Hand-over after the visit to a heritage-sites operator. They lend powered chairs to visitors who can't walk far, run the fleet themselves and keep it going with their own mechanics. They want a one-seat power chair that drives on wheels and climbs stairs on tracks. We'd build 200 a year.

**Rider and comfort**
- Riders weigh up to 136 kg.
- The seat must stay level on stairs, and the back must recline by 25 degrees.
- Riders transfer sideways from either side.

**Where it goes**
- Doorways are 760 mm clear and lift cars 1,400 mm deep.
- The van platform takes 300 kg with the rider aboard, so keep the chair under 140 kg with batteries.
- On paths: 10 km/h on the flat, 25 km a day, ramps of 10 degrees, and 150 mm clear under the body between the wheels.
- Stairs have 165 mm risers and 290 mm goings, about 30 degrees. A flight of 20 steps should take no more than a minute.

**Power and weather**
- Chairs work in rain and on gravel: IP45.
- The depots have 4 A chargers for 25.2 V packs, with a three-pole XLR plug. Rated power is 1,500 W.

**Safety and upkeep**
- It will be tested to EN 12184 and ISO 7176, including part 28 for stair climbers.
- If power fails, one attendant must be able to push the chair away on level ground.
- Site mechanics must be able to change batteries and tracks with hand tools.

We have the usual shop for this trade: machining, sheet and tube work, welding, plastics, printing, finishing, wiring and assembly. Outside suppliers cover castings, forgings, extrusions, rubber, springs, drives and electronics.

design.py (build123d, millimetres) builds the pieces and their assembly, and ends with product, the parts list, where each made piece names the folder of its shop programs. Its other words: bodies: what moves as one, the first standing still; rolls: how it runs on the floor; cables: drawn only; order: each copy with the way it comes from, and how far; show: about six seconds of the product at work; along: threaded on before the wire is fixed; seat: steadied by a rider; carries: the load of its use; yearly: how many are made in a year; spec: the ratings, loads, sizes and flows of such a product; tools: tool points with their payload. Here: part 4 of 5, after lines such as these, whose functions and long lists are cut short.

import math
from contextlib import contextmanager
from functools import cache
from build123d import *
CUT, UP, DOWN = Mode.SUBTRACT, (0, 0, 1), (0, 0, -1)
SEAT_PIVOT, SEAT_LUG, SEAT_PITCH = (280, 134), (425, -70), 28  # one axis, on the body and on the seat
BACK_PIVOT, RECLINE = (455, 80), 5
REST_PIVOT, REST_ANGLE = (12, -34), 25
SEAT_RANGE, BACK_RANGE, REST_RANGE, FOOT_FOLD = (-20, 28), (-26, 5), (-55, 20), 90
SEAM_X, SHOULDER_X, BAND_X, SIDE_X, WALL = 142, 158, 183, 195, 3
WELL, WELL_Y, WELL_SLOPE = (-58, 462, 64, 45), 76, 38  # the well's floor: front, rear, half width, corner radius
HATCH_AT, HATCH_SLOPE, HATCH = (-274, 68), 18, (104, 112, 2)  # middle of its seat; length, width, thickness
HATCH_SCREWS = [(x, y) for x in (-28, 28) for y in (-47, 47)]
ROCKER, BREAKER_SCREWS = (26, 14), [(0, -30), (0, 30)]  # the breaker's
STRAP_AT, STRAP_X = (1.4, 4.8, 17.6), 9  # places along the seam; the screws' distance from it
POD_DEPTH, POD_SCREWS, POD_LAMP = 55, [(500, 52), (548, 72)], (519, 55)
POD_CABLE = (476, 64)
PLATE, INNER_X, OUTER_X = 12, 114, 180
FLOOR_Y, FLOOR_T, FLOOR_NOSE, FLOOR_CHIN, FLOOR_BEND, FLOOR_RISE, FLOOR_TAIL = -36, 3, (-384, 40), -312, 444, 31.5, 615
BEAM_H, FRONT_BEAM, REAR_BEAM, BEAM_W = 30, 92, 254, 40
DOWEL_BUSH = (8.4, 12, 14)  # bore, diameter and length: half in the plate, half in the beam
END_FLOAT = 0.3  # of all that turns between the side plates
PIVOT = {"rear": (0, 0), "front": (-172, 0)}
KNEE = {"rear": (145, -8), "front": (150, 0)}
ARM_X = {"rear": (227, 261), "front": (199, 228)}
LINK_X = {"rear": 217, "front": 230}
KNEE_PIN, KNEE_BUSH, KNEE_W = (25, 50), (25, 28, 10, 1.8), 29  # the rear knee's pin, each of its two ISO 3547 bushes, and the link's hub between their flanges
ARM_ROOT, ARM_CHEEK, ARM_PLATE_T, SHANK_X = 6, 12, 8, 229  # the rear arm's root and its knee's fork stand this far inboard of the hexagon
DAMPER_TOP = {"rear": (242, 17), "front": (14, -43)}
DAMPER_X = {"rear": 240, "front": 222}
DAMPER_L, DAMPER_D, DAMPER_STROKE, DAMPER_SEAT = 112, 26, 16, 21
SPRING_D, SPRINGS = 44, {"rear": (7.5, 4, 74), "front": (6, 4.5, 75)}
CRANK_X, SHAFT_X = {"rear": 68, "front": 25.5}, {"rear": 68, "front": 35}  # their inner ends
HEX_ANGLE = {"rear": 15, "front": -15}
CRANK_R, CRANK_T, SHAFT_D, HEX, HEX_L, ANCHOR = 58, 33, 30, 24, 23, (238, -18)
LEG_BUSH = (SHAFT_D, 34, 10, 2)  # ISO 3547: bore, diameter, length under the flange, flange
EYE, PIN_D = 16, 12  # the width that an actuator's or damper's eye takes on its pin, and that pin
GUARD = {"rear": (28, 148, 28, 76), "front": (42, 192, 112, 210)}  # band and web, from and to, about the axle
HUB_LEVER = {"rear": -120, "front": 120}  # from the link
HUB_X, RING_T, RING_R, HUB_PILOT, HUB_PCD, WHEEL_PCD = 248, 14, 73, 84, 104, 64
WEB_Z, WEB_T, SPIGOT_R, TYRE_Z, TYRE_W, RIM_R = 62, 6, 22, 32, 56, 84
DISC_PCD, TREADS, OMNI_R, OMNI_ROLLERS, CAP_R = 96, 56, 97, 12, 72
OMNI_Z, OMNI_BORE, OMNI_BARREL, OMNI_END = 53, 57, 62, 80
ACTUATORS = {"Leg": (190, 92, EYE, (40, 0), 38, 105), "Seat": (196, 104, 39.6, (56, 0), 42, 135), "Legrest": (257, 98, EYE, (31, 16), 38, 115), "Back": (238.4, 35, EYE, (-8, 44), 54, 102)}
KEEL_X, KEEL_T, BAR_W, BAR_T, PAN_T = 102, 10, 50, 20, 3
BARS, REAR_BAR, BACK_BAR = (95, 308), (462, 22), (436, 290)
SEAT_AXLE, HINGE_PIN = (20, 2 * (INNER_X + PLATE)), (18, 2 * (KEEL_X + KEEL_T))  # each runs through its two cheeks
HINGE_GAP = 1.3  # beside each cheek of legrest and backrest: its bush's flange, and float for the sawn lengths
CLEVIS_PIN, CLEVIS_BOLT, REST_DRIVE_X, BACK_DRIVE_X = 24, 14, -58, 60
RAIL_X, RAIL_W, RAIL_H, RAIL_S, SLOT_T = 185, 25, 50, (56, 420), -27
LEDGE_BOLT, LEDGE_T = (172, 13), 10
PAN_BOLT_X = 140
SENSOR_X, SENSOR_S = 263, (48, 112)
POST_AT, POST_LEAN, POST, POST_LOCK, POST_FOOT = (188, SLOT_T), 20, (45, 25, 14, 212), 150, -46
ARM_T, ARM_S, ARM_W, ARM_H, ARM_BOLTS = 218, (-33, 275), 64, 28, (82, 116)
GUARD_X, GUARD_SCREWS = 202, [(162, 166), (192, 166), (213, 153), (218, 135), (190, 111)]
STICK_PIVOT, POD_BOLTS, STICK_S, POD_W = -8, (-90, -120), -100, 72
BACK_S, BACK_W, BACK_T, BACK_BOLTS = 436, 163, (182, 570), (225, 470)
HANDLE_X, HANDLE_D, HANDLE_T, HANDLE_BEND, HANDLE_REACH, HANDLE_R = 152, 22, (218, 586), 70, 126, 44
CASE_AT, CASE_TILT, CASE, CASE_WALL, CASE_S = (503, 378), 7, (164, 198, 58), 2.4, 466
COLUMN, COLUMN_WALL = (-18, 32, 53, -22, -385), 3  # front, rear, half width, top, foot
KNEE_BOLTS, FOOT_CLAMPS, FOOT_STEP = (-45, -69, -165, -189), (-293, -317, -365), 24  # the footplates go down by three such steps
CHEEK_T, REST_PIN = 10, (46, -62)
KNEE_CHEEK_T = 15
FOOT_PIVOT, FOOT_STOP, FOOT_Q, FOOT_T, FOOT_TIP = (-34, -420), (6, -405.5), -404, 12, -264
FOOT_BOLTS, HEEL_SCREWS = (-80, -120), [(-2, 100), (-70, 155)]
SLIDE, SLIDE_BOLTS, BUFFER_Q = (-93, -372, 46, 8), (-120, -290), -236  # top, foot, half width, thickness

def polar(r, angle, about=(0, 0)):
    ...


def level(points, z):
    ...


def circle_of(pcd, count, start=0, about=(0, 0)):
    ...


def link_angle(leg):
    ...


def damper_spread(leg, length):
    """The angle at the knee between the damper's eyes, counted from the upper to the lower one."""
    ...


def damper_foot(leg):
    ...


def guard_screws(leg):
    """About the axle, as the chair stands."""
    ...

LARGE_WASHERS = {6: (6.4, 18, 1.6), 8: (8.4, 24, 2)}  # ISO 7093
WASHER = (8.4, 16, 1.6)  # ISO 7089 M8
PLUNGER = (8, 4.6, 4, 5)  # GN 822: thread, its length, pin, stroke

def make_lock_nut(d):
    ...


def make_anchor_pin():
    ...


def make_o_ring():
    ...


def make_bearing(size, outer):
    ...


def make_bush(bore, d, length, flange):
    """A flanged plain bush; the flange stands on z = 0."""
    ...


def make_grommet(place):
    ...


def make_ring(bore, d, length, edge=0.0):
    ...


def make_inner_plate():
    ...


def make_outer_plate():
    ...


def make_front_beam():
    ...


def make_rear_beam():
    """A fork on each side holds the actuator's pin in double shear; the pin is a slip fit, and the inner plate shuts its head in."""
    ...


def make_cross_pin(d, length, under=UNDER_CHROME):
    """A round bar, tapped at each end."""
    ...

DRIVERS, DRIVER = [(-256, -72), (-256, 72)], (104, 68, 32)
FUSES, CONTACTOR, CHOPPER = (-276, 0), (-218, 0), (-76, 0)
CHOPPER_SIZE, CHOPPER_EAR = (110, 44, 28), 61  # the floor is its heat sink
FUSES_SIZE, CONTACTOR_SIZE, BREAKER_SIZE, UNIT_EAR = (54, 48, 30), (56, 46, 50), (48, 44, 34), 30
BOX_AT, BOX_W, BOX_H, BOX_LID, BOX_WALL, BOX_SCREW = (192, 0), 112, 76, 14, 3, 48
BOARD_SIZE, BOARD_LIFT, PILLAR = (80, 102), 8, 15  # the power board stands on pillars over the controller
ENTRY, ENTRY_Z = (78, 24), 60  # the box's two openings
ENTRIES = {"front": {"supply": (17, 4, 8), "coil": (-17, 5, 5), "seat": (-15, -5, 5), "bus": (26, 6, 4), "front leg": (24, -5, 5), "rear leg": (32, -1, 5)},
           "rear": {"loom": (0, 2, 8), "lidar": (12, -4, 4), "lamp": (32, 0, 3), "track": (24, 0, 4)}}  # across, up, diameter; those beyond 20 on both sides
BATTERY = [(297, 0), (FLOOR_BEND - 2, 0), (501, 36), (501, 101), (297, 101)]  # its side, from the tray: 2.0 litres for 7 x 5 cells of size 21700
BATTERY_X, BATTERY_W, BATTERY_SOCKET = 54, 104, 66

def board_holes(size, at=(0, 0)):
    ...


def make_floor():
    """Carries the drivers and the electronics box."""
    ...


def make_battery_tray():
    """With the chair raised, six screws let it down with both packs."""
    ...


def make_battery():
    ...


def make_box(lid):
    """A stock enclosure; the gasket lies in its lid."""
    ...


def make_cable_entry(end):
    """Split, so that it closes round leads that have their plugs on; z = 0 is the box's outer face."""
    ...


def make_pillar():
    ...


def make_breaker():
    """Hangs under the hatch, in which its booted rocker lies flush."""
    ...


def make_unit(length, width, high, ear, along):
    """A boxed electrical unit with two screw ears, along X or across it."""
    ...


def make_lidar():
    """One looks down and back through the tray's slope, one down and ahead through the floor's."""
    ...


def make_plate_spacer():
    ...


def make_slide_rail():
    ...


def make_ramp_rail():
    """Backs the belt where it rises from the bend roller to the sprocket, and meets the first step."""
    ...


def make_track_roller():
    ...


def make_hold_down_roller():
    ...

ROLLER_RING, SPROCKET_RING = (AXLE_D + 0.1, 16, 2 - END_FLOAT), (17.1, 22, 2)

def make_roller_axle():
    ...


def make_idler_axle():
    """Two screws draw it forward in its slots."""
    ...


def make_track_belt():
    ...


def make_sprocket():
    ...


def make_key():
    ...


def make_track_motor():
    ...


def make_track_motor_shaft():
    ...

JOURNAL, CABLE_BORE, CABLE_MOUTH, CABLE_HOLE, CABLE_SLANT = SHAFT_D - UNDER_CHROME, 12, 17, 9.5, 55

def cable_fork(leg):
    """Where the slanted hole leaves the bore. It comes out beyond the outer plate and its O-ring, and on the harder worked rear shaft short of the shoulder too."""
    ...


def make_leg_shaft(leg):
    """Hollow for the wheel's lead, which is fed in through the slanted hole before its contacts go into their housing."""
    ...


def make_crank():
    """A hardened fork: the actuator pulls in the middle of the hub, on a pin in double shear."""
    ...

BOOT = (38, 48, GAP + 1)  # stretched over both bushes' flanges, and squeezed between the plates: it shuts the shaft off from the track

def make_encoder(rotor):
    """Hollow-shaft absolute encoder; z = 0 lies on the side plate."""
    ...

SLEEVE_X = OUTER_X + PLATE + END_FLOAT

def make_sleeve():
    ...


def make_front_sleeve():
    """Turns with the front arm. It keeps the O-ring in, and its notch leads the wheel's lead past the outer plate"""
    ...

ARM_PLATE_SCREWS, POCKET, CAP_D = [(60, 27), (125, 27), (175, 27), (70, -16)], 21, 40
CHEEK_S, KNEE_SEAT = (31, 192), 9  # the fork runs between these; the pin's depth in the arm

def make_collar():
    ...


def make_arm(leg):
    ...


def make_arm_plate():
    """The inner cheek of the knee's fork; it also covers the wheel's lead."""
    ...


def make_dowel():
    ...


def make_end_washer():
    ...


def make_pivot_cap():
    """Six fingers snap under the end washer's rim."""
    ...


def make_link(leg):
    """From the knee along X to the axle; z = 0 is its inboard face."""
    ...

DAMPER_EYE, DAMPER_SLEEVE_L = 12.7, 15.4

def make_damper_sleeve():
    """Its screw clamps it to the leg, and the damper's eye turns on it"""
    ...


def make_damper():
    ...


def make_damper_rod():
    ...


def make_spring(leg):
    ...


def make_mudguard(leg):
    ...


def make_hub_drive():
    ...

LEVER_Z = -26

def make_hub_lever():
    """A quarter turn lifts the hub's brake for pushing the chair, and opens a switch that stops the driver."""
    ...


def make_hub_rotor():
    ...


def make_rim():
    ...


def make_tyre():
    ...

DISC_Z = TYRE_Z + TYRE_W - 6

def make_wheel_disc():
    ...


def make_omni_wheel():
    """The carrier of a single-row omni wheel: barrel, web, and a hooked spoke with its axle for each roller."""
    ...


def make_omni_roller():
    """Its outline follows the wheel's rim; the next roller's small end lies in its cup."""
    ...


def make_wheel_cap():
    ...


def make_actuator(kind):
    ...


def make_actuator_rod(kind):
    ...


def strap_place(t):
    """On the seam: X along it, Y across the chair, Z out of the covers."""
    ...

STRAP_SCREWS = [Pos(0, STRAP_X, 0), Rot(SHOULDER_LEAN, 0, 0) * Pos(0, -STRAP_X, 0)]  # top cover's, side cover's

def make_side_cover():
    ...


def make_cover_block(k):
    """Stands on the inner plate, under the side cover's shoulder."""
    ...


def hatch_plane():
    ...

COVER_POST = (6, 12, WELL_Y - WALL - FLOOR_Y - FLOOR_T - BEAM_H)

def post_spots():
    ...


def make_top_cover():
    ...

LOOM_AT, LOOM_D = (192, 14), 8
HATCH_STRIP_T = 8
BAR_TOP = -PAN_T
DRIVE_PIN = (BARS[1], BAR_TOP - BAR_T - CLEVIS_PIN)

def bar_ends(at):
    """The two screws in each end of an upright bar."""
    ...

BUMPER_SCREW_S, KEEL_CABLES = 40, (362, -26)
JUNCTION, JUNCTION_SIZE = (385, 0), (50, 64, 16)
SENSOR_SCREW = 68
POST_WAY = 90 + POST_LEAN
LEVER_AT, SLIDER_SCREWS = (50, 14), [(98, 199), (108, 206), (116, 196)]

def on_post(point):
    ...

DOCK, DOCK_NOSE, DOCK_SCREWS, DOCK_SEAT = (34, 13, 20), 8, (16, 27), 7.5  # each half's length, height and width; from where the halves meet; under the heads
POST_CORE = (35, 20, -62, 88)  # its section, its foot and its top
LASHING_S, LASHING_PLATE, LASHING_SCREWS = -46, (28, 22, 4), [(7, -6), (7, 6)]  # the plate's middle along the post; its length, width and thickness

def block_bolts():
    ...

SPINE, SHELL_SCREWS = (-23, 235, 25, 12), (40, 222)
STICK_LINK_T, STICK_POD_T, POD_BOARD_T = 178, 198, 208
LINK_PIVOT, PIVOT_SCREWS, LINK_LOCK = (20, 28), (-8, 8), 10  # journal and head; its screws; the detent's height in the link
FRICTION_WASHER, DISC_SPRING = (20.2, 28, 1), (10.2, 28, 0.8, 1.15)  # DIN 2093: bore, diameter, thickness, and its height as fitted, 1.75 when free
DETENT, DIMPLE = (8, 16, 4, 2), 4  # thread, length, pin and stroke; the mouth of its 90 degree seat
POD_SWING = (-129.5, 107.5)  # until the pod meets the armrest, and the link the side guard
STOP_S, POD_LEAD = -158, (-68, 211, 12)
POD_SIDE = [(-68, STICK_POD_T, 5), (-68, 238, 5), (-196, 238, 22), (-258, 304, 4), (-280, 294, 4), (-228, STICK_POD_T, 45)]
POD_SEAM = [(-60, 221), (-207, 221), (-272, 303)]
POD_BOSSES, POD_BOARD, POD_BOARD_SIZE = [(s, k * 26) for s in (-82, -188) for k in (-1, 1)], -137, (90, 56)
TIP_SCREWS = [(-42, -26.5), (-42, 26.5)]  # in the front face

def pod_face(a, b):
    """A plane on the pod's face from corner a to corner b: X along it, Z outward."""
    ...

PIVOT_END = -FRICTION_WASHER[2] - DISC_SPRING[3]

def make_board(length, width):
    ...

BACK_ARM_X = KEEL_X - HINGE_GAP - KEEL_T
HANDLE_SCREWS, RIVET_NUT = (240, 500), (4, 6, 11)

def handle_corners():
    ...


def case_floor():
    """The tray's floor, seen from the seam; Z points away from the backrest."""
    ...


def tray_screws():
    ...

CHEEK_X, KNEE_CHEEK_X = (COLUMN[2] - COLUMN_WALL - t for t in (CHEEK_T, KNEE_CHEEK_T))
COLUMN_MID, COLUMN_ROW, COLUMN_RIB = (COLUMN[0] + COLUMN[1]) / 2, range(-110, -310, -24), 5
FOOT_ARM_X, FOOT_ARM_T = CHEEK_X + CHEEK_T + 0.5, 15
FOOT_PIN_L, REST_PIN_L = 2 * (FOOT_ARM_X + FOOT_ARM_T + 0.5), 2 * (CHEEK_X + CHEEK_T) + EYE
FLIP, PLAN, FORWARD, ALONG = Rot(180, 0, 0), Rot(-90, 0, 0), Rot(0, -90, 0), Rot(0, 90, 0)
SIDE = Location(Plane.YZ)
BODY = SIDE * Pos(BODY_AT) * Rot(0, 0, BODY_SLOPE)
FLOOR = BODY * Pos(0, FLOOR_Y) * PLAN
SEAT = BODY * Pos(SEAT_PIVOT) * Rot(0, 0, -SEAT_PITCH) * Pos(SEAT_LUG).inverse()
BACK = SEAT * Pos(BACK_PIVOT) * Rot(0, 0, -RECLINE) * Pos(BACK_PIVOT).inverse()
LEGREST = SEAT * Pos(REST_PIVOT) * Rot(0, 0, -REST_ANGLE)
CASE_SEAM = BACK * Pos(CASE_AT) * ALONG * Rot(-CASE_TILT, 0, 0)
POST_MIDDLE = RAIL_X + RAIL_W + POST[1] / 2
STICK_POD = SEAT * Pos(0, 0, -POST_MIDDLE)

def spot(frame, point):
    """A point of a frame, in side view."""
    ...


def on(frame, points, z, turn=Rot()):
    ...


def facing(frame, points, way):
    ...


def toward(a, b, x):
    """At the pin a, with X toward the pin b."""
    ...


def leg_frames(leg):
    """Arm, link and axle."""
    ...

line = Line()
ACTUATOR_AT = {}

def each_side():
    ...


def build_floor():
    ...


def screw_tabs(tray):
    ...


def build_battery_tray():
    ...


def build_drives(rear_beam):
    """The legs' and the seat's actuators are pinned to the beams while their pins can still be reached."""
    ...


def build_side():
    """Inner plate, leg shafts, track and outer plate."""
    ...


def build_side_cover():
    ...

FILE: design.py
def build_top_cover():
    """It goes on after the legs, whose leads are laid and plugged in while the body is still open."""
    line.put("Cover post", *on(FLOOR, post_spots(), FLOOR_T + BEAM_H))
    with line.aside("top cover", BODY, (0, 1, 0), 320):
        top = line.put("Top cover", BODY)
        line.put("Hatch strip", *on(BODY * hatch_plane().location, [(0, y) for _, y in HATCH_SCREWS[:2]], -WALL - HATCH_STRIP_T), way=DOWN, travel=15, glue=top)
    line.screw("ISO4762", 5, 90, on(FLOOR, post_spots(), WELL_Y - FLOOR_Y))
    for side in each_side():
        line.screw("TAPPING", 2.9, 9.5, [BODY * strap_place(t).location * STRAP_SCREWS[0] for t in STRAP_AT])
    line.put("Apron", FLOOR * Pos(0, 0, WELL_Y - FLOOR_Y), way=(0.5, 0, 0.9), travel=220, glue=top)
    hatch = BODY * hatch_plane().location
    with line.aside("hatch", hatch, UP, 50):
        line.put("Hatch", hatch)
        line.put("Breaker", hatch * FLIP, travel=10)
        line.screw("ISO7380", 4, 12, on(hatch, BREAKER_SCREWS, HATCH[2]))
        line.put("Lock nut M4", *on(hatch, BREAKER_SCREWS, -3, FLIP), travel=10)
    line.screw("TAPPING", 3.5, 13, on(hatch, HATCH_SCREWS, HATCH[2]))


TYRES = []


def build_wheel(leg, hub):
    name, link = "{} " + leg + " wheel", "{} " + leg + " knee"
    upright = hub * Rot(0, 0, 90 - link_angle(leg))
    housing, release = hub * Rot(0, 0, HUB_LEVER[leg]), "{} " + leg + " brake release"
    lever = housing * Pos(52, 0, LEVER_Z) * ALONG
    *drive, grip = line.unit(("Hub drive", housing, link), ("Hub drive flange", upright, name), ("Hub release lever", lever, release), way=DOWN, travel=75)
    line.joint(release, link, lever, axis=UP, range=[0, 90], holds_by=[drive[0], grip])
    line.screw("ISO4762", 5, 40, on(hub, circle_of(HUB_PCD, 6, 30), -28, FLIP), link)
    line.drive(line.joint(name, link, hub * Pos(0, 0, OMNI_Z)), drive, 28, 60, 1500)
    line.body = name
    if leg == "rear":
        with line.aside(name, hub, UP, 70):
            rim = line.put("Rim", upright)
            tyre = [line.put("Tyre", upright, travel=70, press=rim)]
    else:
        rollers = [upright * Rot(0, 0, k * 360 / OMNI_ROLLERS) * Pos(0, line.side * OMNI_R, OMNI_Z) * ALONG for k in range(OMNI_ROLLERS)]
        rim, *tyre = line.unit(("Omni wheel", upright), *[("Omni roller", at) for at in rollers], travel=70)
    line.screw("ISO4762", 6, 16, on(upright, circle_of(WHEEL_PCD, 6), WEB_Z + WEB_T))
    if leg == "rear":
        line.put("Wheel disc", upright)
        line.screw("ISO10642", 4, 25, on(upright, circle_of(DISC_PCD, 3), DISC_Z + 4.5))
    else:
        line.put("Wheel cap", upright, snap=rim)
    TYRES.append([line.named(name), *tyre])


def build_leg(leg):
    (arm, link, hub), x = leg_frames(leg), ARM_X[leg][0]
    name, knee, damper = ("{} " + leg + " " + word for word in ("leg", "knee", "damper"))
    top, foot, out = spot(arm, DAMPER_TOP[leg]), spot(link, damper_foot(leg)), -1 if leg == "rear" else 1
    case, rod = toward(top, foot, DAMPER_X[leg]), toward(foot, top, DAMPER_X[leg])
    eyes = {name: facing(case, [(0, 0, -out * EYE / 2)], (0, 0, out))[0], knee: facing(rod, [(0, 0, EYE / 2)], DOWN)[0]}
    line.put("Shaft O-ring", BODY * Pos(*PIVOT[leg], OUTER_X + (LEG_BUSH[2] + PLATE + END_FLOAT) / 2), travel=70)
    if leg == "rear":
        line.put("Rear sleeve", arm * Pos(0, 0, SLEEVE_X), travel=70, body=name)
    with line.aside(name, arm, UP, 160):
        line.body = knee
        lower = line.put("{Side} " + leg + " link", link * Pos(0, 0, LINK_X[leg]))
        line.put(f"{leg.title()} knee bush", link * Pos(0, 0, LINK_X[leg]) * FLIP, travel=25, press=lower)
        if leg == "rear":
            line.put("Rear knee bush", link * Pos(0, 0, LINK_X[leg] + KNEE_W), travel=25, press=lower)
        upright = hub * Rot(0, 0, -link_angle(leg))
        line.put("{Side} " + leg + " mudguard", upright, way=polar(1, sum(GUARD[leg][2:]) / 2), travel=60)
        line.screw("ISO7380", 4, 12, on(upright, guard_screws(leg), -3, FLIP))
        line.body = name
        upper = line.put("{Side} " + leg + " arm", arm * Pos(0, 0, x), way=(0, 0, -out))
        if leg == "rear":
            cheek = x - ARM_CHEEK - ARM_PLATE_T
            line.put("Knee pin", arm * Pos(*KNEE[leg], x + POCKET + KNEE_SEAT - KNEE_PIN[1]), way=DOWN, travel=55, press=upper)
            line.put("Arm plate", arm * Pos(0, 0, cheek), way=DOWN, plate=ARM_PLATE_T)
            line.screw("ISO7380", 5, 20, on(arm, ARM_PLATE_SCREWS, cheek, FLIP))
        else:
            line.screw("ISO7379", 20, 25, on(arm, [KNEE[leg]], ARM_X[leg][1] + 25))
            line.put("Front sleeve", arm * Pos(0, 0, SLEEVE_X) * Rot(0, 0, HEX_ANGLE[leg]), way=DOWN, travel=10, glue=upper)
        with line.aside(damper, *((case, DOWN, 60) if leg == "rear" else (case, (0, -1, 0), 80))):
            parts = line.unit(("Damper", case, damper), ("Damper rod", rod, damper + " rod"))
            spring = line.put(f"{leg.title()} spring", case * Pos(DAMPER_SEAT, 0, 0) * ALONG, way=DOWN, travel=110, body=damper)
            line.put("Preload ring", case * Pos(DAMPER_SEAT - 5, 0, 0) * ALONG, way=DOWN, body=damper)
            for body, at in eyes.items():
                line.put("Damper sleeve", at, way=DOWN, travel=20, body=body)
        for body, at in eyes.items():
            line.put("Washer M8", at * Pos(0, 0, DAMPER_SLEEVE_L), travel=5, body=body)
            line.screw("ISO7380", 8, 30, [at * Pos(0, 0, DAMPER_SLEEVE_L + WASHER[2])], body)
        swing = damper_spread(leg, DAMPER_L - DAMPER_STROKE) - damper_spread(leg, DAMPER_L)
        line.joint(knee, name, link * Pos(0, 0, LINK_X[leg] + KNEE_W / 2), range=sorted([0, round(swing, 2)]))
        line.strut(damper, name, knee, case, rod, [-DAMPER_STROKE, 0])
        line.words["stops"] += [{"joint": line.named(knee), "at": at, "between": parts} for at in (0, round(swing, 2))]
        line.words["springs"].append({"copy": spring, "from": [line.named(damper), line.point(case * Pos(DAMPER_SEAT, 0, 0))], "to": [line.named(damper + " rod"), line.point(rod * Pos(DAMPER_SEAT, 0, 0))]})
        build_wheel(leg, hub)
    line.body = name
    washer = line.put("End washer", arm * Pos(0, 0, x + HEX_L))
    line.screw("ISO10642", 8, 16, on(arm, [(0, 0)], x + HEX_L + 5.5))
    if leg == "rear":
        line.put("Pivot cap", arm * Pos(0, 0, ARM_X[leg][1]), snap=washer)
    line.body = "frame"


def clevis(at, body=None):
    """Screws a clevis to its bar, and gives the place of its pin."""
    line.put("Clevis", at, body=body)
    line.screw("ISO10642", 8, 30, on(at, [(-CLEVIS_BOLT, 0), (CLEVIS_BOLT, 0)], -BAR_T, FLIP), body)
    return facing(at, [(0, 22, CLEVIS_PIN)], (0, 1, 0))


def through_pin(piece, size, at, body):
    """Pushes a pivot pin through its reamed cheeks, and keeps it by a washer at each end."""
    line.put(piece, SEAT * Pos(*at, -size[1] / 2), travel=size[1] + 10, body=body)
    for side in each_side():
        line.retain(8, SEAT * Pos(*at, size[1] / 2), body=body)


def build_seat_frame():
    line.body, under = "seat", SEAT * Pos(BARS[1], BAR_TOP - BAR_T) * Rot(90, 0, 0)
    with line.aside("seat frame", SEAT, (0, 1, 0), 150):
        line.put("Rear cross bar", SEAT * Pos(BARS[1], BAR_TOP))
        seat_pin, rest_pin = clevis(under), clevis(under * Pos(0, REST_DRIVE_X) * Rot(0, 0, 180))
        ACTUATOR_AT["legrest"] = line.actuator("Legrest", "legrest", "seat", spot(SEAT, DRIVE_PIN), spot(LEGREST, REST_PIN), REST_DRIVE_X, (295, 410, 10), way=(0, 1, 0))
        line.screw("ISO7379", 12, 30, rest_pin)
        for side in each_side():
            keel = line.put("Keel", SEAT * Pos(0, 0, KEEL_X), way=(0, -1, 0), travel=110, plate=KEEL_T)
            line.put("Seat bush", SEAT * Pos(*SEAT_LUG, KEEL_X + KEEL_T), travel=15, press=keel)
            line.put("Keel grommet", SEAT * Pos(*KEEL_CABLES, KEEL_X + KEEL_T), travel=15, press=keel)
        line.put("Front cross bar", SEAT * Pos(BARS[0], BAR_TOP), way=(0, 1, 0))
        line.screw("ISO10642", 6, 30, facing(SEAT, [(at, BAR_TOP, k * (KEEL_X + KEEL_T / 2)) for at in BARS for k in (1, -1)], (0, 1, 0)))
        line.put("Seat tail bar", SEAT * Pos(REAR_BAR), way=(1, 0, 0))
        back_pin = clevis(SEAT * Pos(REAR_BAR[0] + BAR_T, REAR_BAR[1], BACK_DRIVE_X) * SIDE)
        for side in each_side():
            line.screw("ISO7380", 8, 25, on(SEAT, bar_ends(REAR_BAR), KEEL_X + KEEL_T))
    through_pin("Seat axle", SEAT_AXLE, SEAT_LUG, "frame")
    line.screw("ISO7379", 12, 30, seat_pin)
    line.joint("seat", "frame", SEAT * Pos(SEAT_LUG), range=list(SEAT_RANGE), after={"legrest": REST_RANGE[0]})  # the controller lifts the legrest as the seat comes down
    return back_pin


def build_legrest():
    line.body, face = "legrest", CHEEK_X + CHEEK_T
    with line.aside("legrest", SEAT, (-1, 0, 0), 150):
        column = line.put("Column", LEGREST)
        for side in each_side():
            cheek = line.put("Knee cheek", LEGREST * Pos(0, 0, KNEE_CHEEK_X), way=(0, 1, 0), travel=190, plate=KNEE_CHEEK_T)
            line.put("Hinge bush", LEGREST * Pos(0, 0, face), travel=12, press=cheek)
            line.put("Foot cheek", LEGREST * Pos(0, 0, CHEEK_X), way=(0, -1, 0), travel=190, plate=CHEEK_T)
            line.screw("ISO7380", 6, 12, on(LEGREST, [(COLUMN_MID, q) for q in KNEE_BOLTS + FOOT_CLAMPS[::2]], COLUMN[2]))
            line.put("Clamp knob", LEGREST * Pos(COLUMN_MID, FOOT_CLAMPS[1], COLUMN[2]), travel=15)  # holds the cheek at its height while the two screws are moved
        behind = LEGREST * Pos(COLUMN[1], 0) * ALONG
        line.put("Column slide", behind)
        line.screw("ISO10642", 5, 16, on(behind, [(0, q) for q in SLIDE_BOLTS], SLIDE[3]))
        line.put("Buffer", behind * Pos(0, BUFFER_Q, SLIDE[3]))
        line.put("Column cap", LEGREST * Pos(0, COLUMN[3]), way=(0, 1, 0), glue=column)
        line.put("Foot pin", LEGREST * Pos(*FOOT_PIVOT, -FOOT_PIN_L / 2), travel=140)
        for side in each_side():
            stop, name = line.screw("ISO4762", 8, 8, on(LEGREST, [FOOT_STOP], face)), "{} footplate"
            line.body, tread = name, LEGREST * Pos(0, FOOT_Q) * Rot(90, 0, 0)
            arm = line.put("Foot arm", LEGREST * Pos(0, 0, FOOT_ARM_X), plate=FOOT_ARM_T)
            line.retain(8, LEGREST * Pos(*FOOT_PIVOT, FOOT_PIN_L / 2), body="legrest")
            plate = line.put("{Side} footplate", tread, way=DOWN)
            line.screw("ISO10642", 6, 20, on(tread, [(s, FOOT_ARM_X + FOOT_ARM_T / 2) for s in FOOT_BOLTS], 0, FLIP))
            line.put("{Side} heel cup", tread, way=DOWN)
            line.screw("TAPPING", 4.2, 22, on(tread, HEEL_SCREWS, FOOT_T))
            line.body = "legrest"
            line.joint(name, "legrest", LEGREST * Pos(*FOOT_PIVOT, FOOT_ARM_X + FOOT_ARM_T / 2), range=[-FOOT_FOLD, 0], holds_by="hand")
            line.words["stops"] += [{"joint": line.named(name), "at": 0, "between": [arm, stop]}, {"joint": line.named(name), "at": -FOOT_FOLD, "between": [plate, column]}]
    for side in each_side():
        line.put("Hinge tube", SEAT * Pos(*REST_PIVOT, face + HINGE_GAP), way=(-1, 0, 0), travel=60, body="seat")
    through_pin("Hinge pin", HINGE_PIN, REST_PIVOT, "seat")
    line.put("Legrest pin", LEGREST * Pos(*REST_PIN, face - REST_PIN_L), travel=125)
    line.retain(6, LEGREST * Pos(*REST_PIN, face), LEGREST * Pos(*REST_PIN, face - REST_PIN_L) * FLIP)
    line.joint("legrest", "seat", LEGREST, range=list(REST_RANGE), after={"seat": SEAT_RANGE[0]})  # it hangs upright only with the seat's front raised


def build_backrest(base_pin):
    line.body, front = "backrest", BACK * Pos(BACK_S, 0) * FORWARD
    with line.aside("backrest", BACK, (0, 1, 0), 80):
        line.put("Back bar", BACK * Pos(BACK_BAR))
        top_pin = clevis(BACK * Pos(BACK_BAR[0] + BAR_T, BACK_BAR[1], BACK_DRIVE_X) * SIDE)
        for side in each_side():
            arm = line.put("Back arm", BACK * Pos(0, 0, BACK_ARM_X), plate=KEEL_T)
            line.put("Hinge bush", BACK * Pos(*BACK_PIVOT, BACK_ARM_X + KEEL_T), travel=12, press=arm)
            line.screw("ISO7380", 8, 25, on(BACK, bar_ends(BACK_BAR), BACK_ARM_X + KEEL_T))
        plate = line.put("Back plate", front)
        line.screw("ISO7380", 5, 12, on(front, [(k * (BACK_ARM_X + KEEL_T / 2), t) for k in (-1, 1) for t in BACK_BOLTS], 3))
        holes = [(k * HANDLE_X, t) for k in (-1, 1) for t in HANDLE_SCREWS]
        with line.aside("handle", front, DOWN, 40):
            handle = line.put("Handle", BACK)
            line.put("Rivet nut", *on(front, holes, -RIVET_NUT[2]), travel=15, crimp=handle)
            line.put("Tube plug", *facing(BACK, handle_corners()[::5], (0, -1, 0)), travel=15, press=handle)
        line.screw("ISO7380", 4, 12, on(front, holes, 3))
    through_pin("Hinge pin", HINGE_PIN, BACK_PIVOT, "seat")
    pins = [spot(frame, (bar[0] + BAR_T + CLEVIS_PIN, bar[1])) for frame, bar in ((SEAT, REAR_BAR), (BACK, BACK_BAR))]
    ACTUATOR_AT["backrest"] = line.actuator("Back", "backrest", "seat", *pins, BACK_DRIVE_X, (450, 630, 5), way=(0, -1, 0), travel=30)
    line.words["stops"].append({"joint": "backrest", "at": BACK_RANGE[0], "between": ["Back actuator rod-1", "Back actuator-1"]})  # at full recline the rod stands on the floor of its tube
    line.screw("ISO7379", 12, 30, base_pin, "seat")
    line.screw("ISO7379", 12, 30, top_pin)
    tray = line.put("Case tray", CASE_SEAM, travel=120)
    line.screw("ISO7380", 5, 12, on(CASE_SEAM * case_floor().location, tray_screws(), CASE_WALL))
    line.put("Case lid", CASE_SEAM, travel=60, sew=line.put("Zip", CASE_SEAM, travel=90, sew=tray))
    line.put("Back cushion", front * Pos(0, 0, 35), travel=60, glue=plate)  # hook-and-loop tape holds it
    # With the legs down, the controller keeps seat tilt and recline together within 31 degrees of upright, so that the rider stays ahead of the rear axle
    # It lets the chair drive on its wheels only with seat and back upright, and holds them there on a slope
    # In every mode it lets the back recline only as far as the case clears the tail, and raises the back before it pitches the seat further
    line.joint("backrest", "seat", BACK * Pos(BACK_PIVOT), range=list(BACK_RANGE))


def build_stick_pod():
    seam, top = POD_SEAM[0][1], POD_SIDE[1][1]
    up = lambda spots, t, way=1: facing(STICK_POD, [(s, t, x) for s, x in spots], (0, way, 0))
    pivot, line.body = STICK_POD * Pos(STICK_PIVOT, STICK_LINK_T) * PLAN, "pod swing"
    line.put("Friction washer", pivot * Pos(0, 0, 20), way=DOWN, body="right armrest")
    with line.aside("joystick pod", STICK_POD, (0, -1, 0), 120):
        base = line.put("Pod base", STICK_POD)
        line.put("Pod board", STICK_POD * Pos(POD_BOARD, POD_BOARD_T) * PLAN)
        line.screw("TAPPING", 2.9, 9.5, up(board_holes(POD_BOARD_SIZE, (POD_BOARD, 0)), POD_BOARD_T + 1.6))
        line.put("Insert", *up([(s, 0) for s in POD_BOLTS], STICK_POD_T, -1), travel=12, press=base)  # knurled, and set hot
        line.put("Pod socket", STICK_POD * Pos(POD_LEAD) * ALONG, travel=12)
        line.put("Panel nut M12", STICK_POD * Pos(POD_LEAD) * ALONG * Pos(0, 0, -5.5))
        line.steps[-1] = {"put": line.steps[-1]["put"], "path": [line.way(STICK_POD, move) for move in ((-7, 0, 0), (0, 40, 0))]}
        socket, at, stop = STICK_POD * pod_face(4, 5).location * Pos(12, 0), *up([(STICK_S, 0), (STOP_S, 0)], top)
        inlet = line.put("Charging socket", socket, travel=20)
        line.put("Panel nut M22", socket * Pos(0, 0, -5.5), way=DOWN, travel=12)
        line.put("Socket cap", socket, travel=10, press=inlet)
        line.put("Pod gasket", STICK_POD, way=(0, 1, 0), glue=base)
        with line.aside("pod top", STICK_POD, (0.4, 0.9, 0), 70):
            lid = line.put("Pod top", STICK_POD)
            stick = line.unit(("Joystick", at), ("Joystick handle", at, "joystick"))
            line.put("Panel nut M32", at * Pos(0, 0, -5.5), way=DOWN, travel=25)
            line.put("Stop button", stop, travel=20)
            line.put("Panel nut M12", stop * Pos(0, 0, -5.5), way=DOWN, travel=15)
            line.put("Display", STICK_POD * pod_face(2, 3).location, travel=15, glue=lid)
        line.screw("TAPPING", 2.9, 13, up(POD_BOSSES, seam - 4, -1))
        line.screw("TAPPING", 2.9, 19, on(STICK_POD * pod_face(4, 5).location, TIP_SCREWS, -5))
        line.joint("joystick", "pod swing", at, "ball", UP, range=[-15, 15], holds_by=stick)
        link = line.put("Stick link", STICK_POD * Pos(0, STICK_LINK_T) * PLAN, way=DOWN)
        rear, front = up([(s, 0) for s in POD_BOLTS], STICK_LINK_T, -1)
        line.screw("ISO4762", 5, 25, [rear])
        line.put("Knob screw", front, travel=27)
    washer = line.put("Friction washer", pivot * Pos(0, 0, -FRICTION_WASHER[2]), way=DOWN, travel=10, body="right armrest")
    line.put("Disc spring", pivot * Pos(0, 0, PIVOT_END), way=DOWN, travel=10, body="right armrest")
    line.retain(6, pivot * Pos(0, 0, PIVOT_END) * FLIP, body="right armrest")
    nose = pivot * Pos(LINK_PIVOT[0] / 2 - DIMPLE / 2 + DETENT[2] / math.sqrt(2), 0, LINK_LOCK) * ALONG
    pin = line.unit(("Detent", nose), ("Detent pin", nose, "pod detent"), travel=15)[1]
    line.joint("pod swing", "right armrest", pivot * Pos(0, 0, 10), axis=UP, range=list(POD_SWING), holds_by=[washer, link])
    line.joint("pod detent", "pod swing", nose, "slide", UP, range=[0, DETENT[3]])
    line.words["followers"].append({"joint": "pod detent", "between": [pin, "Link pivot-1"], "toward": -1})
    line.words["stops"] += [{"joint": "pod swing", "at": at, "between": pair} for at, pair in zip(POD_SWING, ([lid, "Arm shell-2"], [link, "Side guard-2"]))]

def build_seat_rail():
    rail_face = RAIL_X + RAIL_W
    rail = line.put("{Side} seat rail", SEAT * Pos(0, 0, RAIL_X))
    line.screw("ISO10642", 6, 30, facing(SEAT, [(at + k * LEDGE_BOLT[1], BAR_TOP, LEDGE_BOLT[0]) for at in BARS for k in (1, -1)], (0, 1, 0)))
    line.put("T-nut M5", SEAT * Pos(SENSOR_SCREW, SLOT_T, rail_face - 3), way=(-1, 0, 0))
    line.put("T-nut M8", SEAT * Pos(*POST_AT, rail_face - 3), way=(1, 0, 0), travel=260)
    line.put("Rail cap", SEAT * Pos(RAIL_S[1], SLOT_T, RAIL_X), way=(1, 0, 0), travel=15, glue=rail)
    line.put("Corner lamp", SEAT * Pos(RAIL_S[0], SLOT_T, RAIL_X + 9) * FORWARD, glue=rail)
    pod = line.put("Sensor pod", SEAT * Pos(0, SLOT_T, rail_face))
    line.screw("ISO4762", 5, 16, on(SEAT, [(SENSOR_SCREW, SLOT_T)], rail_face + 5))
    line.put("Step sensor", SEAT * Pos(SENSOR_S[0], SLOT_T, SENSOR_X) * FORWARD, travel=25, glue=pod)


def fit_dock(piece, post, way):
    at = post * Plane((POST[2], POST[0] / 2, 0), x_dir=(way, 0, 0), z_dir=(0, 1, 0)).location
    line.put(piece, at, travel=15)
    line.screw("ISO4762", 4, 12, on(at, [(s, 0) for s in DOCK_SCREWS], DOCK_SEAT))


def build_armrest():
    rail_face, post = RAIL_X + RAIL_W, SEAT * Pos(*POST_AT, POST_MIDDLE) * Rot(0, 0, POST_WAY)
    line.body, latch = "seat", post * Pos(LEVER_AT[0], -POST[0] / 2) * Rot(90, 0, 0)
    with line.aside("{} post foot", SEAT, UP, 120):
        line.put("Post foot", post, plate=0)
        fit_dock("Armrest socket", post, -1)
        plate = post * Plane((LASHING_S, POST[0] / 2, 0), x_dir=(1, 0, 0), z_dir=(0, 1, 0)).location
        line.put("Lashing ring", plate, travel=10)
        line.screw("ISO7380", 4, 8, on(plate, LASHING_SCREWS, LASHING_PLATE[2]))
        core = line.put("Post core", post * Pos(0, 0, -POST_CORE[1] / 2), way=(1, 0, 0), travel=90, plate=POST_CORE[1])
        line.put("Post block", SEAT * Pos(0, 0, rail_face - 20), way=DOWN, plate=20)
        line.screw("ISO7380", 8, 40, on(post, [(POST_FOOT, 0)], POST[1] / 2))
    line.screw("ISO7380", 8, 35, on(post, [(0, 0)], POST[1] / 2))
    line.screw("ISO4762", 6, 40, facing(SEAT, level(block_bolts(), rail_face - 10), (0, -1, 0)))
    line.body, arm = "{} armrest", SEAT * Pos(0, ARM_T, POST_MIDDLE) * PLAN
    with line.aside("{} armrest", post, (1, 0, 0), 120):
        tube = line.put("Arm post", post, plate=0)
        line.put("{Side} post sleeve", SEAT * Pos(0, 0, GUARD_X + 3), way=polar(1, POST_WAY), travel=130)
        fit_dock("Armrest plug", post, 1)
        line.put("Post rivet", *on(post, [(LEVER_AT[0], k * LEVER_AT[1]) for k in (-1, 1)], POST[1] / 2), travel=5, press=tube)
        line.put("Arm slider", SEAT * Pos(0, 0, POST_MIDDLE - 10), way=polar(1, POST_WAY), travel=170, plate=20)
        line.screw("ISO7380", 4, 8, on(SEAT, SLIDER_SCREWS, POST_MIDDLE + 10))
        line.put("Side guard", SEAT * Pos(0, 0, GUARD_X), way=DOWN, plate=3)
        line.screw("ISO7380", 6, 30, on(SEAT, [on_post((POST_LOCK, 0))], GUARD_X, FLIP))
        line.screw("TAPPING", 4.2, 16, on(SEAT, GUARD_SCREWS, GUARD_X, FLIP))
        line.put("Arm shell", arm)
        spine = line.put("Arm spine", arm * Pos(0, 0, 3))
        line.screw("ISO10642", 6, 25, on(arm, [(s, 0) for s in ARM_BOLTS], 3 + SPINE[3]))
        line.screw("ISO7380", 5, 12, on(arm, [(s, 0) for s in SHELL_SCREWS], 0, FLIP))
        if line.side < 0:
            line.put("Link pivot", arm * Pos(STICK_PIVOT, 0, STICK_LINK_T - ARM_T), way=DOWN)
            line.screw("ISO10642", 5, 25, on(arm, [(STICK_PIVOT + s, 0) for s in PIVOT_SCREWS], 3 + SPINE[3]))
        line.put("Arm pad", arm * Pos(0, 0, ARM_H), glue=spine)  # hook-and-loop tape holds it
    pin = line.plunger("{} armrest latch", latch)
    line.put("Release lever", latch * Pos(0, 0, 4.1), travel=15, body="{} armrest latch", glue=pin)
    line.joint("{} armrest", "seat", post * Pos(LEVER_AT[0], 0), "slide", (1, 0, 0), range=[0, POST_CORE[3] - POST[2] + 5], comes_out=True, after={line.named("{} armrest latch"): PLUNGER[3]}, holds_by=[pin, core])


def build_seat():
    base_pin, front, deck = build_seat_frame(), SEAT * Pos(RAIL_S[0], 0) * FORWARD, SEAT * Pos(0, BAR_TOP) * PLAN
    for side in each_side():
        build_seat_rail()
    with line.aside("seat pan", deck, UP, 150):
        pan = line.put("Seat pan", deck)
        line.put("Seat junction box", deck * Pos(JUNCTION) * FLIP)
        line.bolt(deck * Pos(JUNCTION[0], 0, PAN_T) * FLIP, [(0, 38), (0, -38)])
    line.screw("ISO7380", 5, 12, on(deck, [(at, k * PAN_BOLT_X) for at in BARS for k in (1, -1)], PAN_T))
    build_legrest()
    line.body = "seat"
    bumper = line.put("Bumper", front, travel=90)
    line.screw("ISO7380", 4, 12, facing(SEAT, [(BUMPER_SCREW_S, -0.25, k * (KEEL_X + KEEL_T / 2)) for k in (1, -1)], (0, 1, 0)))
    for side in each_side():
        line.put("{Side} corner lens", front, glue=bumper)
    build_backrest(base_pin)
    line.body = "seat"
    line.put("Seat cushion", SEAT * PLAN, way=(-1, 0, 0.1), travel=500, glue=pan)  # hook-and-loop tape holds it
    for side in each_side():
        build_armrest()
    build_stick_pod()


build_drives(build_floor())
for side in each_side():
    build_side()
screw_tabs(False)
for side in each_side():
    build_side_cover()
    build_leg("rear")
    build_leg("front")
build_top_cover()
build_seat()
build_battery_tray()
PLACES = line.places


LOWER_W = FLOOR_Y + FLOOR_T + BOARD_LIFT + 1.6  # the controller's upper face
UPPER_W = LOWER_W + PILLAR + 1.6  # the power board's
POWER_PLUGS = {"supply": (4, -20), "coil": (-31, 7.5), "seat": (-31, -6.5), "front leg": (-31, 21.5), "rear leg": (-31, 34), "bus": (-12, 46), "loom": (31, 0), "link": (34, -29)}
CONTROLLER_PLUGS = {"link": (34, -30), "left track": (33, -13), "left lamp": (33, -3), "lidar": (33, 8), "right lamp": (33, 19), "right track": (33, 29)}
POD_PLUGS = {"loom": (-8, -23.5), "joystick": (-3, 0), "display": (-41, 0), "stop": (-6, 23.5), "charger": (-24, 23.5)}


def upper_plug(name, high=23):
    """From a plug on the power board upward; one that has a twin is given for the left side."""
    x, y = POWER_PLUGS[name]
    return [(BOX_AT[0] + x, UPPER_W + k, y if y > 20 else -y) for k in (3, high)]


def lower_plug(name):
    """From a plug on the controller, and up past the power board's edge."""
    x, y = CONTROLLER_PLUGS[line.named(name)]
    return [(BOX_AT[0] + x + out, LOWER_W + up, -y * line.side) for out, up in ((3, 2), (12, 8), (13, 26))]


def entry(end, name):
    """Through one of the box's cable entries, outward."""
    (x, up, _), out = ENTRIES[end][name], -1 if end == "front" else 1
    return [(BOX_AT[0] + out * (BOX_W / 2 + k), FLOOR_Y + FLOOR_T + ENTRY_Z + up, x if x > 20 else -out * x) for k in (-8, -1, 6)]


def wheel_lead(leg, way_in, in_arm, on_link):
    """From the driver through the hollow shaft and along the arm to the hub drive."""
    (arm, link, _), (u, w), fork = leg_frames(leg), PIVOT[leg], cable_fork(leg)
    slant = [(*polar(r, HEX_ANGLE[leg]), fork + r / math.tan(math.radians(CABLE_SLANT))) for r in (6, 18)]
    line.cable(8, ("frame", BODY, *way_in, (u, w, SHAFT_X[leg] + 14), (u, w, INNER_X)), ("{} " + leg + " leg", arm, (0, 0, fork - 40), (*polar(-1, HEX_ANGLE[leg]), fork - 14), *slant, *in_arm), ("{} " + leg + " knee", link, *on_link))


def motor_end(kind, name, at, back=False):
    """The last run of an actuator's lead."""
    (y, z), end = ACTUATORS[kind][3], ACTUATORS[kind][5]
    return name, ACTUATOR_AT[at], *[(28 - k if back else end + k, y, z) for k in (14, 0)]


def lay_cables():
    """Long leads run high along the inner plates, clear of the cranks and actuators."""
    body = lambda *points: ("frame", BODY, *points)
    seat = lambda *points: ("seat", SEAT, *points)
    top = lambda at, size, u, x: (at[0] + u, FLOOR_Y + FLOOR_T + size[2] + 6, at[1] + x)
    driver, fuses, contactor = lambda u: top(DRIVERS[1], DRIVER, u, 0), lambda u, x: top(FUSES, FUSES_SIZE, u, x), lambda u, x: top(CONTACTOR, CONTACTOR_SIZE, u, x)
    breaker = lambda s, x: tuple(hatch_plane().from_local_coords((s, 0, -BREAKER_SIZE[2] - 3)) + Vector(0, 0, x))
    box, hole = lambda s, x: [(JUNCTION[0] + s, BAR_TOP - JUNCTION_SIZE[2] - 6 - k, x) for k in (0, 10)], lambda t: [(KEEL_CABLES[0], KEEL_CABLES[1] + t, x) for x in (85, 128)]
    line.cable(9, body(breaker(12, 0), (-232, 38, 0), (-195, 58, 0), (-150, 80, 0), (-116, 76, 0), (-101, 52, 0), (-118, 28, 0), (-160, 28, 0), (-198, 35, 0), (-215, 32, 0), contactor(-6, 0)))  # its loop lets the hatch lift out
    line.cable(7, body(top(CHOPPER, CHOPPER_SIZE, -24, 0), (-120, 9, 0), (-160, 13, 0), (-186, 23, 0), contactor(13, 2)))
    line.cable(9, body(contactor(-14, 0), (-250, 21, 0), fuses(11, 0)))
    line.cable(8, body(*upper_plug("supply", 26), (172, 33, 18), *entry("front", "supply"), (112, 36, 28), (84, 54, 50), (52, 76, 80), (0, 84, 89), (-100, 76, 87), (-190, 56, 80), (-232, 34, 52), (-256, 16, 20), fuses(6, 4)))
    line.cable(5, body(*upper_plug("coil", 20), *entry("front", "coil"), (112, 38, -28), (84, 54, -50), (52, 76, -80), (0, 84, -89), (-100, 76, -87), (-190, 56, -80), (-214, 46, -44), (-214, 36, -14), contactor(6, -3)))
    line.cable(5, body(*upper_plug("seat", 16), *entry("front", "seat"), (112, 16, -25), (90, 7, -26), (62, 4, -25), (38, 4, -15), (24, 10, -4)), motor_end("Seat", "seat actuator", "seat", True))
    line.cable(4, body(*lower_plug("link"), (233, 10, 29), *upper_plug("link", 12)[::-1]))
    line.cable(4, body(*lower_plug("lidar"), *entry("rear", "lidar"), (268, 27, -20), (286, 44, -40), (292, 64, -64), (312, 74, -76), (440, 74, -76), (490, 74, -62), (512, 68, -30), (514, 58, -8), (520, 45, 0)))
    line.cable(4, body(driver(-19), (-283, 20, 62), (-304, 24, 32), (-316, 15, 6), (-322, 3, 0)))
    for side in each_side():
        line.cable(8, body(*[(BATTERY[0][0] + u, FLOOR_Y + FLOOR_T + BATTERY_SOCKET, BATTERY_X + x) for u, x in ((26, 0), (0, 4))], (277, 42, 69), (274, 62, 77), (294, 77, 80), (335, 76, 80), (375, 75, 79), (396, 92, 91),
                           (375, 109, 103), (335, 103, 103), (290, 94, 103), (100, 94, 103), (-100, 86, 102), (-190, 68, 102), (-250, 50, 104), (-292, 36, 98), (-314, 30, 72), (-306, 30, 42), (-286, 25, 20), breaker(-6, 6)))  # its loops let the tray down to reach the plug, and the hatch out
        line.cable(7, body(fuses(-6, 3), (-282, 18, 18), (-280, 26, 44), (-272, 19, 66), driver(-12)))
        line.cable(7, body(fuses(0, 3), (-272, 16, 22), (-250, 36, 70), (-190, 54, 98), (-100, 74, 101), (0, 83, 101), (100, 83, 101), (250, 80, 102), (320, 76, 103), (420, 77, 102), (476, 84, 86), (504, 91, 56), (525, 93, 38)))
        line.cable(4, body(*lower_plug("{} track"), *entry("rear", "track"), (263, 34, 34), (263, 48, 60), (268, 64, 90), (300, 72, 94), (420, 72, 94), (474, 76, 76), (502, 84, 44), (525, 88, 22)))
        line.cable(4, body(*upper_plug("bus", 14), (166, 28, 36), *entry("front", "bus"), (112, 30, 33), (90, 18, 50), (72, 2, 72), (50, -12, 98), (*polar(28, -22), 108)))
        line.cable(4, body((*polar(28, 202), 108), (-86, -20, 106), (*polar(28, -22, PIVOT["front"]), 108)))
        line.cable(4, body((*polar(28, 150, PIVOT["front"]), 108), (-214, 22, 98), (-230, 18, 80), driver(19)))
        line.cable(5, body(*upper_plug("front leg", 16), *entry("front", "front leg"), (112, 22, 30), (86, 23, 38)), motor_end("Leg", "{} front leg actuator", "front", True))
        line.cable(5, body(*upper_plug("rear leg", 18), *entry("front", "rear leg"), (112, 30, 36), (96, 38, 50), (100, 50, 69), (117, 56, 81)), motor_end("Leg", "{} rear leg actuator", "rear"))
        line.cable(3, body((*POD_LAMP, SIDE_X + POD_DEPTH - 16), (512, 58, 220), (484, 66, 212), (*POD_CABLE, SIDE_X + 2), (*POD_CABLE, 170), (*POD_CABLE, 119), (468, 66, 110), (440, 68, 110), (305, 64, 110),
                           (280, 46, 92), (262, 32, 58), (261, 28, 40), *entry("rear", "lamp")[::-1], *lower_plug("{} lamp")[::-1]))
        wheel_lead("front", [driver(-2), (-258, 20, 62), (-246, 27, 38), (-224, 31, 19), (-198, 29, 14), (-180, 14, 16), (-173, 2, 29)], [(45, 0, 206), (96, 0, 206), (117, -8, 206), (128, -25, 207)], [(28, -29, 210), (45.5, -17.5, 214)])
        wheel_lead("rear", [driver(9), (-232, 26, 76), (-172, 32, 82), (-125, 12, 77), (-85, -18, 62), (-45, -26, 49), (-16, -21, 50), (-2, -6, 62)], [(28, 7, 231), (50, 7, 238), (78, 5, 231), (104, 0, 223), (117, -18, 222)],
                   [(4, -28, 222), (30, -17, 222), (58, -2, 222), (110, 4, 222), (170, 0, 222), (194, 0, 222)])
        line.cable(3, seat(*box(-8, 3), (368, -36, 45), *hole(-4), (335, -36, 146), (140, -40, 152), (104, -58, 184), (98, -60, 212), (98, -50, 224), (98, -36, 226), (90, -27, 252), (SENSOR_S[0] + 16, SLOT_T, SENSOR_X)))
        line.cable(3, seat(*box(-2, 3), (374, -38, 45), *hole(4), (338, -30, 138), (140, -34, 140), (66, -34, 150), (44, -29, 170), (40, SLOT_T, RAIL_X + 2)))
    line.cable(5, seat(*box(8, 0), (420, -30, 12), (486, -18, 52), (516, -8, 100)), motor_end("Back", "backrest actuator", "backrest", True))
    line.cable(5, seat(*box(-11, 0), (360, -60, -20), (326, -78, -40)), motor_end("Legrest", "legrest actuator", "legrest", True))
    line.cable(LOOM_D, body(*upper_plug("loom", 18), *entry("rear", "loom"), (274, 42, -4), (264, 62, -10), (236, 63, -14), (207, 62, -14), (LOOM_AT[0], WELL_Y + 1, -LOOM_AT[1]), (200, 102, -16), (224, 116, -17), (250, 124, -18)), seat((388, -56, -12), *box(3, -2)[::-1]))
    s, t, x = POD_LEAD
    dock = lambda *along: [(*on_post((POST[2] + k, (POST[0] + DOCK[1]) / 2)), POST_MIDDLE) for k in along]
    for side in each_side():  # the pod's lead on the right, the stop line's on the left
        line.cable(3 if side > 0 else 6, seat(*box(8, 4), (384, -40, 45), *hole(0), (336, -42, 150), (200, -48, 158), (166, -66, 180), (156, -80, 204), (164, -76, 219), *dock(-DOCK[0] - 10, -DOCK[0])))
    line.side = -1
    line.cable(6, ("{} armrest", SEAT, *dock(DOCK[0], DOCK[0] + 12), (118, 56, POST_MIDDLE), (96, 104, POST_MIDDLE), (80, 160, POST_MIDDLE), (64, 196, POST_MIDDLE), (44, 208, POST_MIDDLE - 8)),
               ("pod swing", SEAT, (s + 20, t, POST_MIDDLE - x - 5), (s + 2, t, POST_MIDDLE - x)), bight=(-2, 0, 0))  # it bows round the pivot, with slack for the whole swing
    line.side = 1
    on_board = lambda name: (POD_BOARD + POD_PLUGS[name][0], POD_BOARD_T + 6, -POD_PLUGS[name][1])
    for name, points in (("loom", [(s - 8, t, x), (-86, 213, 18), (-104, 217, 25), (-130, 222, 25)]), ("joystick", [(STICK_S - 16, 228, 0), (-128, 226, 0)]), ("stop", [(STOP_S, 224, 0), (STOP_S + 2, 221, -8), (-148, 221, -19)]),
                         ("display", [(-218, 253, 8), (-206, 232, 6), (-186, 223, 2)]), ("charger", [(-237, 240, 0), (-220, 229, -8), (-196, 223, -15), (-170, 222, -20)])):
        line.cable(2.5, ("pod swing", STICK_POD, *points, on_board(name)))


lay_cables()

if __name__ == "__main__":
    assembly = Compound(children=[
        *[at * make_floor() for at in PLACES["Floor"]],  # Floor
        *[at * make_battery_tray() for at in PLACES["Battery tray"]],  # Battery tray
        *[at * make_front_beam() for at in PLACES["Front beam"]],  # Front beam
        *[at * make_rear_beam() for at in PLACES["Rear beam"]],  # Rear beam
        *[at * make_inner_plate(1) for at in PLACES["Left inner plate"]],  # Left inner plate
        *[at * make_inner_plate(-1) for at in PLACES["Right inner plate"]],  # Right inner plate
        *[at * make_outer_plate(1) for at in PLACES["Left outer plate"]],  # Left outer plate
        *[at * make_outer_plate(-1) for at in PLACES["Right outer plate"]],  # Right outer plate
        *[at * make_cross_pin(20, 2 * INNER_X, 0) for at in PLACES["Tie bar"]],  # Tie bar
        *[at * make_plate_spacer() for at in PLACES["Plate spacer"]],  # Plate spacer
        *[at * make_ring(*DOWEL_BUSH, 0.5) for at in PLACES["Dowel bush"]],  # Dowel bush
        *[at * make_lock_nut(4) for at in PLACES["Lock nut M4"]],  # Lock nut M4
        *[at * make_lock_nut(10) for at in PLACES["Lock nut M10"]],  # Lock nut M10
        *[at * make_ring(*WASHER) for at in PLACES["Washer M8"]],  # Washer M8
        *[at * make_ring(*LARGE_WASHERS[6]) for at in PLACES["Large washer M6"]],  # Large washer M6
        *[at * make_ring(*LARGE_WASHERS[8]) for at in PLACES["Large washer M8"]],  # Large washer M8
        *[at * make_battery() for at in PLACES["Battery"]],  # Battery
        *[at * make_unit(DRIVER[0] - 20, *DRIVER[1:], DRIVER[0] / 2 - 5, True) for at in PLACES["Wheel driver"]],  # Wheel driver
        *[at * make_breaker() for at in PLACES["Breaker"]],  # Breaker
        *[at * make_unit(*CONTACTOR_SIZE, UNIT_EAR, False) for at in PLACES["Contactor"]],  # Contactor
        *[at * make_unit(*FUSES_SIZE, UNIT_EAR, False) for at in PLACES["Fuse block"]],  # Fuse block
        *[at * make_unit(*CHOPPER_SIZE, CHOPPER_EAR, True) for at in PLACES["Brake chopper"]],  # Brake chopper
        *[at * make_box(False) for at in PLACES["Electronics box"]],  # Electronics box
        *[at * make_box(True) for at in PLACES["Box lid"]],  # Box lid
        *[at * make_cable_entry("front") for at in PLACES["Front cable entry"]],  # Front cable entry
        *[at * make_cable_entry("rear") for at in PLACES["Rear cable entry"]],  # Rear cable entry
        *[at * make_pillar() for at in PLACES["Pillar"]],  # Pillar
        *[at * make_lidar() for at in PLACES["Lidar"]],  # Lidar
        *[at * make_board(*BOARD_SIZE) for at in PLACES["Controller board"]],  # Controller board
        *[at * make_board(*BOARD_SIZE) for at in PLACES["Power board"]],  # Power board
        *[at * make_board(*POD_BOARD_SIZE) for at in PLACES["Pod board"]],  # Pod board
        *[at * make_grommet("Lamp") for at in PLACES["Lamp grommet"]],  # Lamp grommet
        *[at * make_grommet("Keel") for at in PLACES["Keel grommet"]],  # Keel grommet
        *[at * make_track_motor() for at in PLACES["Track motor"]],  # Track motor
        *[at * make_track_motor_shaft() for at in PLACES["Track motor shaft"]],  # Track motor shaft
        *[at * make_key() for at in PLACES["Key"]],  # Key
        *[at * make_sprocket() for at in PLACES["Sprocket"]],  # Sprocket
        *[at * make_ring(*SPROCKET_RING) for at in PLACES["Sprocket ring"]],  # Sprocket ring
        *[at * make_track_roller() for at in PLACES["Track roller"]],  # Track roller
        *[at * make_hold_down_roller() for at in PLACES["Hold-down roller"]],  # Hold-down roller
        *[at * make_roller_axle() for at in PLACES["Roller axle"]],  # Roller axle
        *[at * make_idler_axle() for at in PLACES["Idler axle"]],  # Idler axle
        *[at * make_ring(*ROLLER_RING) for at in PLACES["Roller ring"]],  # Roller ring
        *[at * make_slide_rail() for at in PLACES["Slide rail"]],  # Slide rail
        *[at * make_ramp_rail() for at in PLACES["Ramp rail"]],  # Ramp rail
        *[at * make_track_belt() for at in PLACES["Track belt"]],  # Track belt
        *[at * make_bearing("6001", True) for at in PLACES["Bearing 6001 outer ring"]],  # Bearing 6001 outer ring
        *[at * make_bearing("6001", False) for at in PLACES["Bearing 6001 inner ring"]],  # Bearing 6001 inner ring
        *[at * make_bearing("6003", True) for at in PLACES["Bearing 6003 outer ring"]],  # Bearing 6003 outer ring
        *[at * make_bearing("6003", False) for at in PLACES["Bearing 6003 inner ring"]],  # Bearing 6003 inner ring
        *[at * make_bush(*LEG_BUSH) for at in PLACES["Leg bush"]],  # Leg bush
        *[at * make_ring(*BOOT) for at in PLACES["Shaft boot"]],  # Shaft boot
        *[at * make_o_ring() for at in PLACES["Shaft O-ring"]],  # Shaft O-ring
        *[at * make_leg_shaft("rear") for at in PLACES["Rear leg shaft"]],  # Rear leg shaft
        *[at * make_leg_shaft("front") for at in PLACES["Front leg shaft"]],  # Front leg shaft
        *[at * make_crank() for at in PLACES["Crank"]],  # Crank
        *[at * make_cross_pin(PIN_D, CRANK_T) for at in PLACES["Crank pin"]],  # Crank pin
        *[at * make_anchor_pin() for at in PLACES["Anchor pin"]],  # Anchor pin
        *[at * make_actuator("Leg") for at in PLACES["Leg actuator"]],  # Leg actuator
        *[at * make_actuator_rod("Leg") for at in PLACES["Leg actuator rod"]],  # Leg actuator rod
        *[at * make_encoder(False) for at in PLACES["Leg encoder"]],  # Leg encoder
        *[at * make_encoder(True) for at in PLACES["Leg encoder hub"]],  # Leg encoder hub
        *[at * make_sleeve() for at in PLACES["Rear sleeve"]],  # Rear sleeve
        *[at * make_front_sleeve() for at in PLACES["Front sleeve"]],  # Front sleeve
        *[at * make_arm(1, "rear") for at in PLACES["Left rear arm"]],  # Left rear arm
        *[at * make_arm(-1, "rear") for at in PLACES["Right rear arm"]],  # Right rear arm
        *[at * make_arm(1, "front") for at in PLACES["Left front arm"]],  # Left front arm
        *[at * make_arm(-1, "front") for at in PLACES["Right front arm"]],  # Right front arm
        *[at * make_arm_plate() for at in PLACES["Arm plate"]],  # Arm plate
        *[at * make_link(1, "rear") for at in PLACES["Left rear link"]],  # Left rear link
        *[at * make_link(-1, "rear") for at in PLACES["Right rear link"]],  # Right rear link
        *[at * make_link(1, "front") for at in PLACES["Left front link"]],  # Left front link
        *[at * make_link(-1, "front") for at in PLACES["Right front link"]],  # Right front link
        *[at * make_dowel() for at in PLACES["Knee pin"]],  # Knee pin
        *[at * make_bush(*KNEE_BUSH) for at in PLACES["Rear knee bush"]],  # Rear knee bush
        *[at * make_bush(20, 23, 22.8, 1.9) for at in PLACES["Front knee bush"]],  # Front knee bush
        *[at * make_damper() for at in PLACES["Damper"]],  # Damper
        *[at * make_damper_rod() for at in PLACES["Damper rod"]],  # Damper rod
        *[at * make_ring(DAMPER_D, SPRING_D, 5, 0.5) for at in PLACES["Preload ring"]],  # Preload ring
        *[at * make_damper_sleeve() for at in PLACES["Damper sleeve"]],  # Damper sleeve
        *[at * make_spring("rear") for at in PLACES["Rear spring"]],  # Rear spring
        *[at * make_spring("front") for at in PLACES["Front spring"]],  # Front spring
        *[at * make_end_washer() for at in PLACES["End washer"]],  # End washer
        *[at * make_pivot_cap() for at in PLACES["Pivot cap"]],  # Pivot cap
        *[at * make_collar() for at in PLACES["Pivot collar"]],  # Pivot collar
        *[at * make_mudguard(1, "rear") for at in PLACES["Left rear mudguard"]],  # Left rear mudguard
        *[at * make_mudguard(-1, "rear") for at in PLACES["Right rear mudguard"]],  # Right rear mudguard
        *[at * make_mudguard(1, "front") for at in PLACES["Left front mudguard"]],  # Left front mudguard
        *[at * make_mudguard(-1, "front") for at in PLACES["Right front mudguard"]],  # Right front mudguard
        *[at * make_hub_drive() for at in PLACES["Hub drive"]],  # Hub drive
        *[at * make_hub_rotor() for at in PLACES["Hub drive flange"]],  # Hub drive flange
        *[at * make_hub_lever() for at in PLACES["Hub release lever"]],  # Hub release lever
        *[at * make_rim() for at in PLACES["Rim"]],  # Rim
        *[at * make_tyre() for at in PLACES["Tyre"]],  # Tyre
        *[at * make_wheel_disc() for at in PLACES["Wheel disc"]],  # Wheel disc
        *[at * make_omni_wheel() for at in PLACES["Omni wheel"]],  # Omni wheel
        *[at * make_omni_roller() for at in PLACES["Omni roller"]],  # Omni roller
        *[at * make_wheel_cap() for at in PLACES["Wheel cap"]],  # Wheel cap
        *[at * make_top_cover() for at in PLACES["Top cover"]],  # Top cover
        *[at * make_side_cover(1) for at in PLACES["Left side cover"]],  # Left side cover
        *[at * make_side_cover(-1) for at in PLACES["Right side cover"]],  # Right side cover
        *[at * make_ring(*COVER_POST) for at in PLACES["Cover post"]],  # Cover post
        *[at * make_cover_block(0) for at in PLACES["Cover block A"]],  # Cover block A
        *[at * make_cover_block(1) for at in PLACES["Cover block B"]],  # Cover block B
        *[at * make_cover_block(2) for at in PLACES["Cover block C"]],  # Cover block C
